**Background**

Gift and photo shops want a small table-top picture frame in which the print seems to float. The print has a see-through border all round, so the room shows behind it. Buyers stand the frame on a desk or shelf, change the print now and then, and pack it flat when they move or give it away.

**Goals**

- Hold one standard 4 x 4 inch print (102 mm square, about 0.3 mm thick) flat, without marking it or gluing it.
- Show a see-through border at least 10 mm wide all round the print.
- Let the owner change the print at home without tools.
- Stand on its own, leaning back 10 to 25 degrees from upright.
- Stay standing on a surface that tilts 10 degrees in any direction.
- Let the stand open and fold under no more than 5 N at its foot, and stay where it is left when the frame is picked up.
- Look black, with a fine grain running along each side of the frame.

**Constraints**

- Volume: 60,000 a year.
- Outside size: no more than 180 mm wide and 180 mm high, including anything that sticks out.
- Depth when folded for packing: no more than 30 mm.
- Mass: no more than 400 g, with the print.
- The open stand must take a careless pull of 10 N at its foot, in the opening direction, without bending.
- Use: dry rooms, 5 to 40 °C.
- Processes and suppliers are open.

# The design

## What the floating print rules out

The border must be see-through, so there is no backboard to hold the print or carry a stand. Everything has to hang on the rim.

Two clear panes with the print between them hold it anywhere by friction. A single pane would need glue or corner tabs, which mark the print or show. A 160 mm square frame with rails 15.5 mm wide leaves an opening of 129 mm, and so a border of (129 - 102) / 2 = 13.5 mm.

The panes are bought 2 mm float glass, 136.5 mm square. The pair weighs 13.65² x 0.4 x 2.5 = 186 g. Panes of 3 mm would add 93 g and take the frame to about 380 g, close to the limit. Acrylic would be lighter, but it scratches when wiped, and the mass limit doesn't call for it.

## Rails that carry glass and grain

The rails are extruded black polystyrene, foamed to 0.5 g/cm³ under a solid skin. They are 15.5 x 14 mm, sawn at 45 degrees. A frame moulded in one piece is the alternative. However, the grain also runs along the side walls, where it would be an undercut to the mould, and so thick a section would sink. In an extrusion, the rebate comes from the die, and rollers emboss the grain (flecks 0.7 wide and 0.08 mm deep, drawn as unbroken V-grooves).

The rebate is 4.5 mm wide and 4.8 mm deep. The stack is 4.3 mm thick, so it lies 0.5 mm below the rail's back; with two panes of 2.2 mm it is still 0.1 mm below. The pocket is 138 mm across and gives the glass 1.5 mm of play. Over 20 K the plastic shrinks only about 0.2 mm more than the glass. With a pane pushed fully to one side, the ledge still laps its far edge by 3 mm.

Polystyrene cement holds the mitres. Two bought V-nails across each one, 7 mm deep in the 14 mm rail, draw it shut while the cement sets.

## Pressing the panes without tipping them

Four turn clips on the side rails hold the stack. Their noses reach 2.5 mm into the opening and leave 11 mm of border, so a print may lie 1 mm off centre. Clips 3.5 mm longer would leave only 7.5 mm.

Each clip is a leaf of spring steel, 7 x 0.15 mm, free over 10.5 mm beyond its washer. Its rate is 206,000 x 7 x 0.15³ / (4 x 10.5³) = 1.05 N/mm. It is bent for 1.5 mm of preload, so it presses with about 1.6 N, at 6 x 1.6 x 10.5 / (7 x 0.15²) = 640 MPa.

More force would do harm. When the first rail's two clips are shut, they press 11 mm outside the print's edge and try to tip the rear pane over it: 2 x 1.6 x 11 = 35 Nmm. The pane's own weight resists with 0.91 N x 51 mm = 47 Nmm, so it stays flat. If glass and print together are 0.5 mm thinner or thicker, each clip presses with 1.05 or 2.1 N. At 2.1 N, 2 x 2.1 x 11 = 46 Nmm barely leaves the pane flat, and with the print 1 mm off centre, 2 x 2.1 x 12 = 50 Nmm against 0.91 x 50 = 46 Nmm tips it. A finger must then hold the pane until the opposite clips are shut.

Each clip turns on a bought shoulder screw. The screw is driven home, while a wave washer of 30 N brakes the clip and holds its hub down. Turned a quarter turn toward the middle of its rail, the clip lies clear of the pocket.

## A stand with its arms behind the rails

A strut hinged on the top rail would cross the border above and below the print, however slim it was. A U-shaped wire leg hinged on the side rails keeps its arms behind those rails.

Its pivots lie 16.5 mm above the frame's middle and 7 mm behind the rails. The arm is 89 mm long, which puts the folded crossbar behind the solid part of the bottom rail. The rear pane can then be lifted out between the folded arms.

The leg is 3 mm low-carbon wire, C10C. With 10 N at the foot, each arm carries 5 N x 80 mm where the round wire ends: 400 / 2.65 = 151 MPa. If the pull comes at one end of the crossbar, one arm may carry nearly all of it, up to 302 MPa; bright-drawn C10C yields at about 350 MPa. Wire of 2 mm would see 510 MPa even with the load shared, and bend.

## Stopping at 32 degrees

The wire runs on past each pivot as a flat tail 14 mm long. At 32 degrees of opening, its tip lands 13 mm above the pivot on the steel plate of the bracket. The frame then leans 19.6 degrees, with its two lines of contact 58 mm apart.

A pull of 10 N at the foot becomes 10 x 89 / 13 = 68 N on the two tips. That would dent the plastic, so the plate runs on under them. Each bracket is 1.4 mm DC01 steel with one ear bent up, and two screws hold it to the rail.

## Friction in the pivots

On the table, the frame's weight spreads the leg against its stops. If someone pushes the frame backward, table friction tries to fold the leg, and a picked-up frame needs its leg held too. A wave washer of 45 N between ear and leg does both. With friction of 0.2 on two faces at a mean radius of about 2.5 mm, two pivots give 2 x 2 x 0.2 x 45 x 2.5 = 90 Nmm, or 1 N at the crossbar. The leg's own weight needs about 11 Nmm.

A shoulder rivet fixes the squeeze. Its shoulder is 2.2 mm long: 1.4 for the ear and 0.8 for the washer.

## Making 60,000 a year

- **Rails:** extruded, embossed, mitred, and the side rails drilled in a jig. One section serves all four.
- **Brackets and clips:** progressive dies, so each has one thickness and open bends. The brackets are plated black, the clips painted black. One bracket fits both sides.
- **Leg:** bent on a wire former, its ends pressed flat and pierced, its tails ground on the slant in one pass, then plated black.
- **Rivets:** cold headed, plated black, and set at assembly.
- **Print:** cut from printed card on a steel-rule die.
- **Bought:** glass, V-nails, screws and washers. Both kinds of screw are ST2.2 and take the same size of pilot hole.

## Order of assembly

1. Cement the rails together and drive the V-nails from behind.
2. Lay in the front pane, the print and the rear pane.
3. Fit the clips, their washers and their screws.
4. Separately, join the leg, washers and brackets with the rivets, setting them from inside the U.
5. Lay this easel on the side rails and drive its four screws.

## Check against the brief

The clips' stops, called for below, aren't in the model yet and hold up its release.

- **Print held flat, no glue:** met for a centred 102 mm print. Nor is it marked, as only flat glass touches it, under 4 x 1.6 = 6.4 N. With the thinnest glass, the force per clip may fall to about 1 N, an estimate to be tested.
- **Border of 10 mm:** 13.5 mm, and 13.5 - 2.5 = 11 mm at the four clip noses. Seen square on, however, the open leg's crossbar shows through the lower border. Whether the crossbar may show is a question for the buyer.
- **Print changed without tools:** met, with four quarter turns. A smaller print, or one off centre in a thick stack, needs a finger on the pane while the clips are shut.
- **Lean of 10 to 25 degrees:** met, 19.6.
- **Tilt of 10 degrees:** met. The centre of mass is about 74 mm up and 26 mm behind the heel, so the frame tips forward at about 19 degrees. Backward it has 58 - 26 = 32 mm, or about 23 degrees, and sideways more.
- **Leg moves under 5 N and stays put:** estimated at 1 to 2 N; to be tested. A slack washer could bring it to 0.7 N, which still holds the leg.
- **Black with grain:** met. The rails carry the grain. The leg, the brackets, the rivets and the easel's screws and plain washers are plated black, since bright nickel would show at the sides. The pivots' friction is to be tested with that finish.
- **180 x 180 mm:** met, 163 wide over the rivet heads and 160 high.
- **Folded depth of 30 mm:** met, 14 + 12.75 = 26.75 mm.
- **400 g:** met, about 290 g: glass 186, rails about 60, leg 20, and the rest small parts.
- **10 N pull at the foot:** the wire holds, with at most 302 MPa against about 350. The bracket is estimated to bear 19 N; to be worked out for a pull at one end of the crossbar and tested, along with its screws' hold in the foamed rail.
- **5 to 40 °C:** met by the panes' play, 1.5 mm against about 0.2 mm of shrinkage.

One weak spot remains. A flat drop on the back from more than 1 to 2 cm can bend the clips. Stiffer clips would tip the pane, and these can be bent back, but until then the glass can fall out and cut someone. A stiff stop must turn with each clip and catch the panes before the clip bends; its size and the screws' hold have to be worked out and drop-tested, and the clip screws grow longer.

design.py (build123d, millimetres) builds the pieces and their assembly, and ends with product, the parts list, where each made piece names the folder of its shop programs. Its other words: bodies: what moves as one, the first standing still; joins: how the copies of a body hold; joints: a tree, each at 0 in the pose drawn; after: joints that move first; holds_by: the pair that keeps a setting, or hand, or load; loose: taken away before the rest moves; lifted: off the floor for this move; flexible: thin and springy; stops: copies that meet at the end of a range; order: each copy with the way it comes from, and how far; show: about six seconds of the product at work; set: formed after fitting; bends: pressed aside as the other moves; yearly: how many are made in a year; spec: the ratings, loads, sizes and flows of such a product.

FILE: design.py
"""Floating picture frame, 16 cm square, with a folding wire easel."""
from math import asin, atan2, cos, degrees, hypot, radians, sin, tan

from build123d import *


SIZE = 160
RAIL_W, RAIL_D = 15.5, 14
FACE_R, BACK_R = 1, 0.5
REBATE_W = 4.5
GRAIN_W, GRAIN_D = 0.7, 0.08
GRAIN = (1.5, 3, 5.5, 7, 9, 10.5, 12.5)

# Glazing: stock 2 mm framing glass round a standard 4 x 4 inch print
GLASS_T, PRINT_T = 2, 0.3
GLASS_PLAY = 1.5
PRINT = 102
GLASS_SUNK = 0.5  # below the rails' backs, so that the thickest panes (2.2) don't stand in the clips' way
REBATE_D = 2 * GLASS_T + PRINT_T + GLASS_SUNK
PANE = SIZE - 2 * (RAIL_W - REBATE_W) - GLASS_PLAY

# V-nails, two across each mitre; they cut their own way into the moulding
NAIL_H, NAIL_WING, NAIL_T = 7, 5, 0.3
NAIL_INSETS = (4, 7.5)

# Screws: ST2.2, thread-forming; 9.5 long with a pan head for the brackets
SCREW_D, SCREW_L, SCREW_PITCH, SCREW_POINT = 2.2, 9.5, 0.8, 1.75
SCREW_HEAD_D, SCREW_HEAD_H, SCREW_HEAD_R, SCREW_RECESS = 4.2, 1.8, 0.7, 0.9
PILOT_D, PILOT_DEPTH, SCREW_HOLE = 1.7, 9.5, 2.4

# Turn clips: leaf springs that press the rear pane with 1.6 N each, and with 1 to 2 N over the scatter of glass and print.
# They are short enough to leave 11 mm of clear border, and soft enough that two on one rail don't tip the pane over the print's edge.
CLIP_PITCH, CLIP_INSET = 100, 4
CLIP_W, CLIP_REACH, CLIP_END_R = 7, 14, 3.4
CLIP_T, CLIP_BEND_R, CLIP_HOLE = 0.15, 2, 3.7
ARCH, ARCH_RISE, NOSE_SLOPE = 0.5, 8, 10  # the round, sloping nose rides over the edges of rail and glass
CLIP_FREE = 16  # degrees that the nose is bent further than it sits: 1.5 mm of preload
CROWN_AT = CLIP_REACH - (ARCH + GLASS_SUNK) / tan(radians(NOSE_SLOPE))
KNEE_AT = CROWN_AT - ARCH / tan(radians(ARCH_RISE))

# Clip pivots: the screw is driven home on its shoulder, and a single-wave washer holds the clip flat and brakes it
CLIP_WASHER_D, CLIP_WASHER_T, CLIP_WASHER_GAP, CLIP_WASHER_FREE = 7, 0.3, 0.6, 0.8
STEP_D, STEP_L, STEP_THREAD = 3.5, CLIP_T + CLIP_WASHER_GAP, 8
STEP_HEAD_D, STEP_HEAD_H, STEP_HEAD_R = 6, 1.1, 0.6

# Brackets
SHEET, BEND_R = 1.4, 1
PLATE_L, PLATE_W, PLATE_R = 30, RAIL_W - REBATE_W, 1
PLATE_PITCH = 22
PLATE_SCREW_INSET = 7.5  # a driver of 6 mm passes beside the wire
EAR_W, EAR_HOLE = 11.5, 4.2
RELIEF_W, RELIEF_D = SHEET, BEND_R + 1.5 * SHEET  # notches beside the ear's bend
PIVOT_UP, PIVOT_BACK = 16.5, 7  # from the middle of the frame's back

# Pivots: a shoulder rivet holds a light single-wave washer squeezed between ear and leg, and is set over a plain washer
HEAD_D, HEAD_H, HEAD_R = 5.8, 1.5, 0.2
SHOULDER_D, SHANK_D = 4, 2.5
SET_D, SET_H, SET_R = 3.8, 1, 0.6
WASHER_D, WASHER_BORE, WASHER_T, WASHER_GAP, WASHER_FREE = 9, 4.3, 0.35, 0.8, 1.1
DISC_D, DISC_T, DISC_BORE = 10, 1, 2.7  # the plain washer, which gives the eye its round face
SHOULDER_L = SHEET + WASHER_GAP

# Leg: one piece of bright-drawn low-carbon wire, pressed flat and pierced at each pivot
WIRE, WIRE_R = 3, 4.5
ARM = 89
FLAT_T, FLAT_W, FLARE = 0.4 * WIRE, 1.96 * WIRE, 1.2 * WIRE  # a straight flat, centred on the wire
FLAT_BELOW, EYE_HOLE = 5.5, 2.6
TAIL = 14
OPEN, TAIL_SLANT = 32, 28  # the tails are cut on the slant, and their tips land on the faces of the bracket plates
TAIL_TIP = TAIL * tan(radians(OPEN)) - (PIVOT_BACK - SHEET) / cos(radians(OPEN))  # where the slant ends, behind the wire's axis
LEG_W = SIZE - 2 * SHOULDER_L - FLAT_T
# Folded, the arms rest on the heads of the lower clips' screws
FOLD = OPEN + degrees(asin((PIVOT_BACK - WIRE / 2 - STEP_L - STEP_HEAD_H) / (PIVOT_UP + (CLIP_PITCH + STEP_HEAD_D) / 2)))

# The frame leans until the bottom rail's heel and the crossbar both lie on the table
FOOT_UP = SIZE / 2 + PIVOT_UP - ARM * cos(radians(OPEN)) - BACK_R
FOOT_BACK = PIVOT_BACK + ARM * sin(radians(OPEN)) + BACK_R
LEAN = degrees(atan2(FOOT_UP, FOOT_BACK) - asin((WIRE / 2 - BACK_R) / hypot(FOOT_UP, FOOT_BACK)))


def pilots(up):
    """Screw places on the back of a side rail; up is +1 or -1, the way along X to the frame's top."""
    clips = [(s * CLIP_PITCH / 2, CLIP_INSET) for s in (1, -1)]
    return clips + [(up * PIVOT_UP + s * PLATE_PITCH / 2, PLATE_SCREW_INSET) for s in (1, -1)]


def make_section():
    """The moulding: X runs in from its outer edge, and its back lies on y = 0."""
    with BuildSketch() as section:
        Rectangle(RAIL_W, RAIL_D, align=(Align.MIN, Align.MAX))
        fillet(section.vertices().group_by(Axis.Y)[0], FACE_R)
        fillet(section.vertices().sort_by_distance((0, 0))[0], BACK_R)
        with Locations((RAIL_W, 0)):
            Rectangle(REBATE_W, REBATE_D, align=Align.MAX, mode=Mode.SUBTRACT)
        for at in GRAIN:  # on the face and on both walls
            with Locations((RAIL_W - at - FACE_R, -RAIL_D), Location((0, -at), -90), Location((RAIL_W, -at), 90)):
                Polygon((-GRAIN_W / 2, 0), (GRAIN_W / 2, 0), (0, GRAIN_D), align=None, mode=Mode.SUBTRACT)
    return section.sketch


def make_rail():
    """Mitred length of moulding along X, its outer edge on y = 0 and its back on z = 0."""
    with BuildPart() as rail:
        with BuildSketch(Plane.YZ):
            add(make_section())
        extrude(amount=SIZE / 2, both=True)
        for s in (1, -1):
            split(bisect_by=Plane((s * SIZE / 2, 0, 0), z_dir=(-s, -1, 0)))
    return rail.part


def make_side_rail(up):
    with BuildPart() as rail:
        add(make_rail())
        with Locations(*pilots(up)):
            Hole(PILOT_D / 2, PILOT_DEPTH)
    return rail.part


def make_left_rail():
    return make_side_rail(1)


def make_right_rail():
    return make_side_rail(-1)


def make_v_nail():
    with BuildPart() as nail:
        with BuildSketch():
            Rectangle(NAIL_WING, NAIL_WING, align=Align.MIN)
            with Locations((NAIL_T, NAIL_T)):
                Rectangle(NAIL_WING, NAIL_WING, align=Align.MIN, mode=Mode.SUBTRACT)
        extrude(amount=-NAIL_H)
    return nail.part


def make_pane():
    with BuildPart() as pane:
        with BuildSketch():
            Rectangle(PANE, PANE)
        extrude(amount=GLASS_T)
    return pane.part


def make_print():
    with BuildPart() as card:
        with BuildSketch():
            Rectangle(PRINT, PRINT)
        extrude(amount=PRINT_T)
    return card.part


def make_clip():
    """Turn clip as it sits: pivot hole at the origin, hub on z = 0, nose toward +X."""
    with BuildPart() as clip:
        with BuildSketch(Plane.XZ):
            with BuildLine():
                FilletPolyline((-CLIP_W / 2, 0), (KNEE_AT, 0), (CROWN_AT, ARCH), (CLIP_REACH, -GLASS_SUNK),
                               radius=(CLIP_BEND_R + CLIP_T, CLIP_BEND_R))
                offset(amount=CLIP_T, side=Side.LEFT)
            make_face()
        extrude(amount=CLIP_W / 2, both=True)
        fillet(clip.edges().filter_by(lambda edge: abs(edge.length - CLIP_T) < 1e-4), CLIP_END_R)
        Hole(CLIP_HOLE / 2)
    return clip.part


def make_bracket():
    """Plate along X on z = 0, with the ear's outer face on y = 0. One piece serves both sides."""
    with BuildPart() as bracket:
        with BuildSketch() as plate:
            Rectangle(PLATE_L, PLATE_W, align=(Align.CENTER, Align.MAX))
            fillet(plate.vertices(), PLATE_R)
            Rectangle(EAR_W, 2 * (BEND_R + SHEET), mode=Mode.SUBTRACT)
            with GridLocations(EAR_W + RELIEF_W, 0, 2, 1):
                SlotOverall(2 * RELIEF_D, RELIEF_W, rotation=90, mode=Mode.SUBTRACT)
            with Locations((0, -PLATE_SCREW_INSET)), GridLocations(PLATE_PITCH, 0, 2, 1):
                Circle(SCREW_HOLE / 2, mode=Mode.SUBTRACT)
        extrude(amount=SHEET)
        with BuildSketch(Plane.YZ):
            with Locations((-BEND_R - SHEET, BEND_R + SHEET)):
                Circle(BEND_R + SHEET)
                Circle(BEND_R, mode=Mode.SUBTRACT)
                Rectangle(EAR_W, EAR_W, align=(Align.MIN, Align.MAX), mode=Mode.INTERSECT)
        extrude(amount=EAR_W / 2, both=True)
        with BuildSketch(Plane.XZ):
            with Locations((0, PIVOT_BACK)):
                Circle(EAR_W / 2)
                Rectangle(EAR_W, PIVOT_BACK, align=(Align.CENTER, Align.MAX))
                Circle(EAR_HOLE / 2, mode=Mode.SUBTRACT)
            Rectangle(EAR_W, 2 * (BEND_R + SHEET), mode=Mode.SUBTRACT)
        extrude(amount=SHEET)
    return bracket.part


def make_leg():
    """U of wire that turns about the X axis: arms toward -Y, tails toward +Y."""
    half, neck = LEG_W / 2, -FLAT_BELOW - FLARE
    slant = TAIL - (TAIL_TIP + FLAT_W / 2) / tan(radians(TAIL_SLANT))
    with BuildPart() as leg:
        with BuildLine() as path:
            FilletPolyline((half, neck), (half, -ARM), (0, -ARM), radius=WIRE_R)
        with BuildSketch(Plane.XZ.offset(-neck)), Locations((half, 0)):
            Circle(WIRE / 2)
        sweep(path=path.wire())
        with BuildSketch(Plane.XZ.offset(-neck)), Locations((half, 0)):
            Circle(WIRE / 2)
        with BuildSketch(Plane.XZ.offset(FLAT_BELOW)), Locations((half, 0)):
            Rectangle(FLAT_T, FLAT_W)
        loft()
        with BuildSketch(Plane.YZ.offset(half)):
            Polygon((-FLAT_BELOW, -FLAT_W / 2), (slant, -FLAT_W / 2), (TAIL, TAIL_TIP), (TAIL, FLAT_W / 2), (-FLAT_BELOW, FLAT_W / 2), align=None)
            Circle(EYE_HOLE / 2, mode=Mode.SUBTRACT)
        extrude(amount=FLAT_T / 2, both=True)
        mirror(about=Plane.YZ)
    return leg.part


def make_rivet_washer():
    with BuildPart() as disc:
        with BuildSketch():
            Circle(DISC_D / 2)
            Circle(DISC_BORE / 2, mode=Mode.SUBTRACT)
        extrude(amount=DISC_T)
    return disc.part


def make_rivet():
    """Shoulder rivet as set: the head bears on z = 0, the shank points to -Z."""
    with BuildPart() as rivet:
        with BuildSketch():
            Circle(HEAD_D / 2)
        extrude(amount=HEAD_H)
        fillet(rivet.edges().sort_by(Axis.Z)[-1], HEAD_R)
        for diameter, length in ((SHOULDER_D, SHOULDER_L), (SHANK_D, FLAT_T + DISC_T), (SET_D, SET_H)):
            with BuildSketch(rivet.faces().sort_by(Axis.Z)[0]):
                Circle(diameter / 2)
            extrude(amount=length)
        fillet(rivet.edges().sort_by(Axis.Z)[0], SET_R)
    return rivet.part


def make_bowed_washer(diameter, bore, thickness, height):
    """Single-wave washer as squeezed to that height: its rim stands on z = 0."""
    with BuildPart() as washer:
        with BuildSketch(Plane.XZ):
            with BuildLine():
                SagittaArc((-diameter / 2, 0), (diameter / 2, 0), height - thickness)
                offset(amount=thickness, side=Side.LEFT)
            make_face()
        extrude(amount=diameter, both=True)
        Cylinder(diameter / 2, 2 * diameter, mode=Mode.INTERSECT)
        Hole(bore / 2)
    return washer.part


def make_wave_washer():
    return make_bowed_washer(WASHER_D, WASHER_BORE, WASHER_T, WASHER_GAP)


def make_clip_wave_washer():
    return make_bowed_washer(CLIP_WASHER_D, CLIP_HOLE, CLIP_WASHER_T, CLIP_WASHER_GAP)


def make_screw(length, head_d, head_h, head_r, shoulder=0):
    """Tapping screw whose head bears on z = 0; its thread is that long, below the shoulder if it has one."""
    tip = -shoulder - length
    with BuildPart() as screw:
        with BuildSketch(Plane.XZ):
            Polygon((0, tip), (SCREW_D / 10, tip), (SCREW_D / 2, tip + SCREW_POINT), (SCREW_D / 2, 0),
                    (head_d / 2, 0), (head_d / 2, head_h), (0, head_h), align=None)
            if shoulder:
                Rectangle(STEP_D / 2, shoulder, align=(Align.MIN, Align.MAX))
        revolve(axis=Axis.Z)
        fillet(screw.edges().sort_by(Axis.Z)[-1], head_r)
        with BuildSketch(Plane.XY.offset(head_h)):  # cross recess
            for turn in (0, 90):
                Rectangle(SCREW_D, SCREW_D / 4, rotation=turn)
        extrude(amount=-SCREW_RECESS, mode=Mode.SUBTRACT)
    return screw.part


def make_bracket_screw():
    return make_screw(SCREW_L, SCREW_HEAD_D, SCREW_HEAD_H, SCREW_HEAD_R)


def make_clip_screw():
    return make_screw(STEP_THREAD, STEP_HEAD_D, STEP_HEAD_H, STEP_HEAD_R, shoulder=STEP_L)


# The frame's back: origin in its middle, X toward the left rail, Y up the frame, Z rearward
BACK = Pos(0, 0, BACK_R) * Rot(0, -LEAN, 0) * Location(Plane((-BACK_R, 0, SIZE / 2 - BACK_R), (0, -1, 0), (-1, 0, 0)))
BOTTOM, LEFT, TOP, RIGHT = (BACK * Rot(0, 0, turn) * Pos(0, -SIZE / 2) for turn in (0, 90, 180, 270))
PIVOT = BACK * Pos(0, PIVOT_UP, PIVOT_BACK)
EARS = [PIVOT * Rot(0, s * 90, 0) * Pos(0, 0, SIZE / 2) for s in (1, -1)]
PLATES = [BACK * Pos(s * SIZE / 2, PIVOT_UP) * Rot(0, 0, -s * 90) for s in (1, -1)]
CLIPS = [rail * Pos(at) * Rot(0, 0, 90) for rail, up in ((LEFT, 1), (RIGHT, -1)) for at in pilots(up)[:2]]
PLATE_SCREWS = [rail * Pos(*at, SHEET) for rail, up in ((LEFT, 1), (RIGHT, -1)) for at in pilots(up)[2:]]
NAILS = [rail * Pos(inset - SIZE / 2, inset) for rail in (BOTTOM, LEFT, TOP, RIGHT) for inset in NAIL_INSETS]

if __name__ == "__main__":
    rail, pane, nail = make_rail(), make_pane(), make_v_nail()
    clip, clip_washer, clip_screw = make_clip(), make_clip_wave_washer(), make_clip_screw()
    bracket, screw, disc, washer, rivet = make_bracket(), make_bracket_screw(), make_rivet_washer(), make_wave_washer(), make_rivet()
    assembly = Compound(children=[
        BOTTOM * rail,  # Cross rail-1
        TOP * rail,  # Cross rail-2
        LEFT * make_left_rail(),  # Left rail-1
        RIGHT * make_right_rail(),  # Right rail-1
        *[place * nail for place in NAILS],  # V-nail
        BACK * Pos(0, 0, -REBATE_D) * pane,  # Pane-1
        BACK * Pos(0, 0, GLASS_T - REBATE_D) * make_print(),  # Print-1
        BACK * Pos(0, 0, -GLASS_SUNK - GLASS_T) * pane,  # Pane-2
        *[place * clip for place in CLIPS],  # Clip
        *[place * Pos(0, 0, CLIP_T) * clip_washer for place in CLIPS],  # Clip wave washer
        *[place * Pos(0, 0, STEP_L) * clip_screw for place in CLIPS],  # Clip screw
        *[place * bracket for place in PLATES],  # Bracket
        *[place * screw for place in PLATE_SCREWS],  # Bracket screw
        PIVOT * Rot(-OPEN, 0, 0) * make_leg(),  # Leg-1
        *[ear * Pos(0, 0, -SHOULDER_L - FLAT_T - DISC_T) * disc for ear in EARS],  # Rivet washer
        *[ear * Pos(0, 0, -SHEET) * Rot(0, 180, 0) * washer for ear in EARS],  # Wave washer
        *[ear * rivet for ear in EARS],  # Rivet
    ])

REAR, UP = Plane(BACK).z_dir, Plane(BACK).y_dir
OUT = [(0, -1, 0), (0, 1, 0)]
LIFTS = {"rear pane": 24, "print": 16, "front pane": 8}
FOUR = range(1, 5)
CLIPS_ASIDE = {f"clip {n}": turn for n, turn in zip(FOUR, (90, -90, 90, -90))}  # toward the middle of their rails

product = {
    "name": "Floating picture frame with wire easel",
    "yearly": 60000,
    "pieces": {
        "Cross rail": {"folder": "cross_rail", "material": "HIPS", "finish": "#16191d plastic"},
        "Left rail": {"folder": "left_rail", "material": "HIPS", "finish": "#16191d plastic"},
        "Right rail": {"folder": "right_rail", "material": "HIPS", "finish": "#16191d plastic"},
        "Clip": {"folder": "clip", "material": "spring steel", "finish": "black paint", "flexible": True},
        "Print": {"folder": "print", "material": "card", "finish": "white card"},
        "Bracket": {"folder": "bracket", "material": "steel DC01", "finish": "blackened steel"},
        "Leg": {"folder": "leg", "material": "cold-heading steel C10C", "finish": "blackened steel"},
        "Rivet": {"folder": "rivet", "material": "cold-heading steel C10C", "finish": "blackened steel", "set": True},
        "Pane": {"bought": f"float glass {PANE} x {PANE} x {GLASS_T}, edges arrissed", "material": "glass", "finish": "clear"},
        "V-nail": {"bought": f"V-nail {NAIL_H} mm for picture mouldings", "material": "spring steel", "finish": "steel"},
        "Clip screw": {"bought": f"shoulder tapping screw ST{SCREW_D} x {STEP_THREAD}, shoulder {STEP_D} x {STEP_L}", "material": "steel",
                       "finish": "blackened steel",
                       "threads": [{"male": True, "d": SCREW_D, "pitch": -SCREW_PITCH, "from": [0, 0, -STEP_L], "to": [0, 0, -STEP_L - STEP_THREAD]}]},
        "Clip wave washer": {"bought": f"single-wave spring washer {CLIP_HOLE} x {CLIP_WASHER_D} x {CLIP_WASHER_T}, free height {CLIP_WASHER_FREE}, "
                                       f"30 N at {CLIP_WASHER_GAP}", "material": "spring steel", "finish": "blackened steel"},
        "Bracket screw": {"bought": f"TAPPING {SCREW_D}x{SCREW_L}", "finish": "blackened steel"},
        "Wave washer": {"bought": f"single-wave spring washer {WASHER_BORE} x {WASHER_D} x {WASHER_T}, free height {WASHER_FREE}, "
                                  f"45 N at {WASHER_GAP}", "material": "spring steel", "finish": "blackened steel"},
        "Rivet washer": {"bought": f"large plain washer {DISC_BORE} x {DISC_D} x {DISC_T}", "material": "steel", "finish": "blackened steel"},
    },
    "bodies": {
        "frame": ["Cross rail-1"],
        "easel": ["Leg-1", "Rivet washer-1", "Rivet washer-2", "Rivet-1", "Rivet-2"],
        "rear pane": ["Pane-2"],
        "print": ["Print-1"],
        "front pane": ["Pane-1"],
        **{f"clip {n}": [f"Clip-{n}"] for n in FOUR},
    },
    "joins": [
        *[[f"Cross rail-{n}", side, "glue"] for n in (1, 2) for side in ("Left rail-1", "Right rail-1")],  # polystyrene cement
        *[[f"Rivet-{n}", other, "stake"] for n in (1, 2) for other in ("Leg-1", f"Rivet washer-{n}")],
    ],
    "joints": [
        {"name": "fold", "type": "hinge", "on": "frame", "moves": "easel", "at": PIVOT.position, "axis": OUT[0],
         "range": [0, FOLD], "holds_by": ["Wave washer-1", "Leg-1"], "lifted": True},
        *[{"name": f"clip {n}", "type": "hinge", "on": "frame", "moves": f"clip {n}", "at": place.position, "axis": REAR,
           "holds_by": [f"Clip wave washer-{n}", f"Clip-{n}"]} for n, place in zip(FOUR, CLIPS)],
        # The clips squeeze panes and print on the rebate's ledge. They come out in turn with the frame face down, not standing
        *[{"name": layer, "type": "slide", "on": "frame", "moves": layer, "at": BACK.position, "axis": REAR, "range": [0, lift],
           "loose": True, "after": {"fold": FOLD, **CLIPS_ASIDE, **dict(list(LIFTS.items())[:k])}}
          for k, (layer, lift) in enumerate(LIFTS.items())],
    ],
    "stops": [
        {"joint": "fold", "at": 0, "between": ["Leg-1", "Bracket-1"]},
        {"joint": "fold", "at": FOLD, "between": ["Leg-1", "Clip screw-2"]},
        {"joint": "rear pane", "at": 0, "between": ["Pane-2", "Print-1"]},
    ],
    # Turned aside, a clip's nose springs up onto its rail
    "bends": [[f"Clip-{n}", "Left rail-1" if n < 3 else "Right rail-1"] for n in FOUR],
    "order": [
        {"put": ["Cross rail-1"]},
        {"put": ["Left rail-1", "Right rail-1"], "from": UP, "travel": 30},
        {"put": ["Cross rail-2"], "from": UP, "travel": 30},
        {"put": [f"V-nail-{n}" for n in range(1, len(NAILS) + 1)], "from": REAR, "travel": 15},
        {"put": ["Pane-1"], "from": REAR, "travel": 15},
        {"put": ["Print-1"], "from": REAR, "travel": 15},
        {"put": ["Pane-2"], "from": REAR, "travel": 15},
        *[{"put": [f"{piece}-{n}" for n in FOUR], "from": REAR, "travel": 15} for piece in ("Clip", "Clip wave washer", "Clip screw")],
        {"group": "easel", "steps": [
            {"put": ["Leg-1"]},
            *[{"put": [f"Rivet washer-{n}"], "from": way, "travel": 15} for n, way in zip((2, 1), OUT)],
            *[{"put": [f"{piece}-{n}"], "from": way, "travel": 15}
              for piece in ("Wave washer", "Bracket", "Rivet") for n, way in zip((1, 2), OUT)]]},
        {"put": ["@easel"], "from": REAR, "travel": 20},
        {"put": [f"Bracket screw-{n}" for n in FOUR], "from": REAR, "travel": 10},
    ],
    "spec": {"size": [None, SIZE, None]},
    "show": [
        {"move": {"fold": FOLD}, "seconds": 1},
        {"move": CLIPS_ASIDE, "seconds": 1},
        *[{"move": {layer: LIFTS[layer]}, "seconds": 0.6} for layer in ("rear pane", "print")],
        *[{"move": {layer: 0}, "seconds": 0.6} for layer in ("print", "rear pane")],
        {"move": dict.fromkeys(CLIPS_ASIDE, 0), "seconds": 1},
        {"move": {"fold": 0}, "seconds": 1},
    ],
}
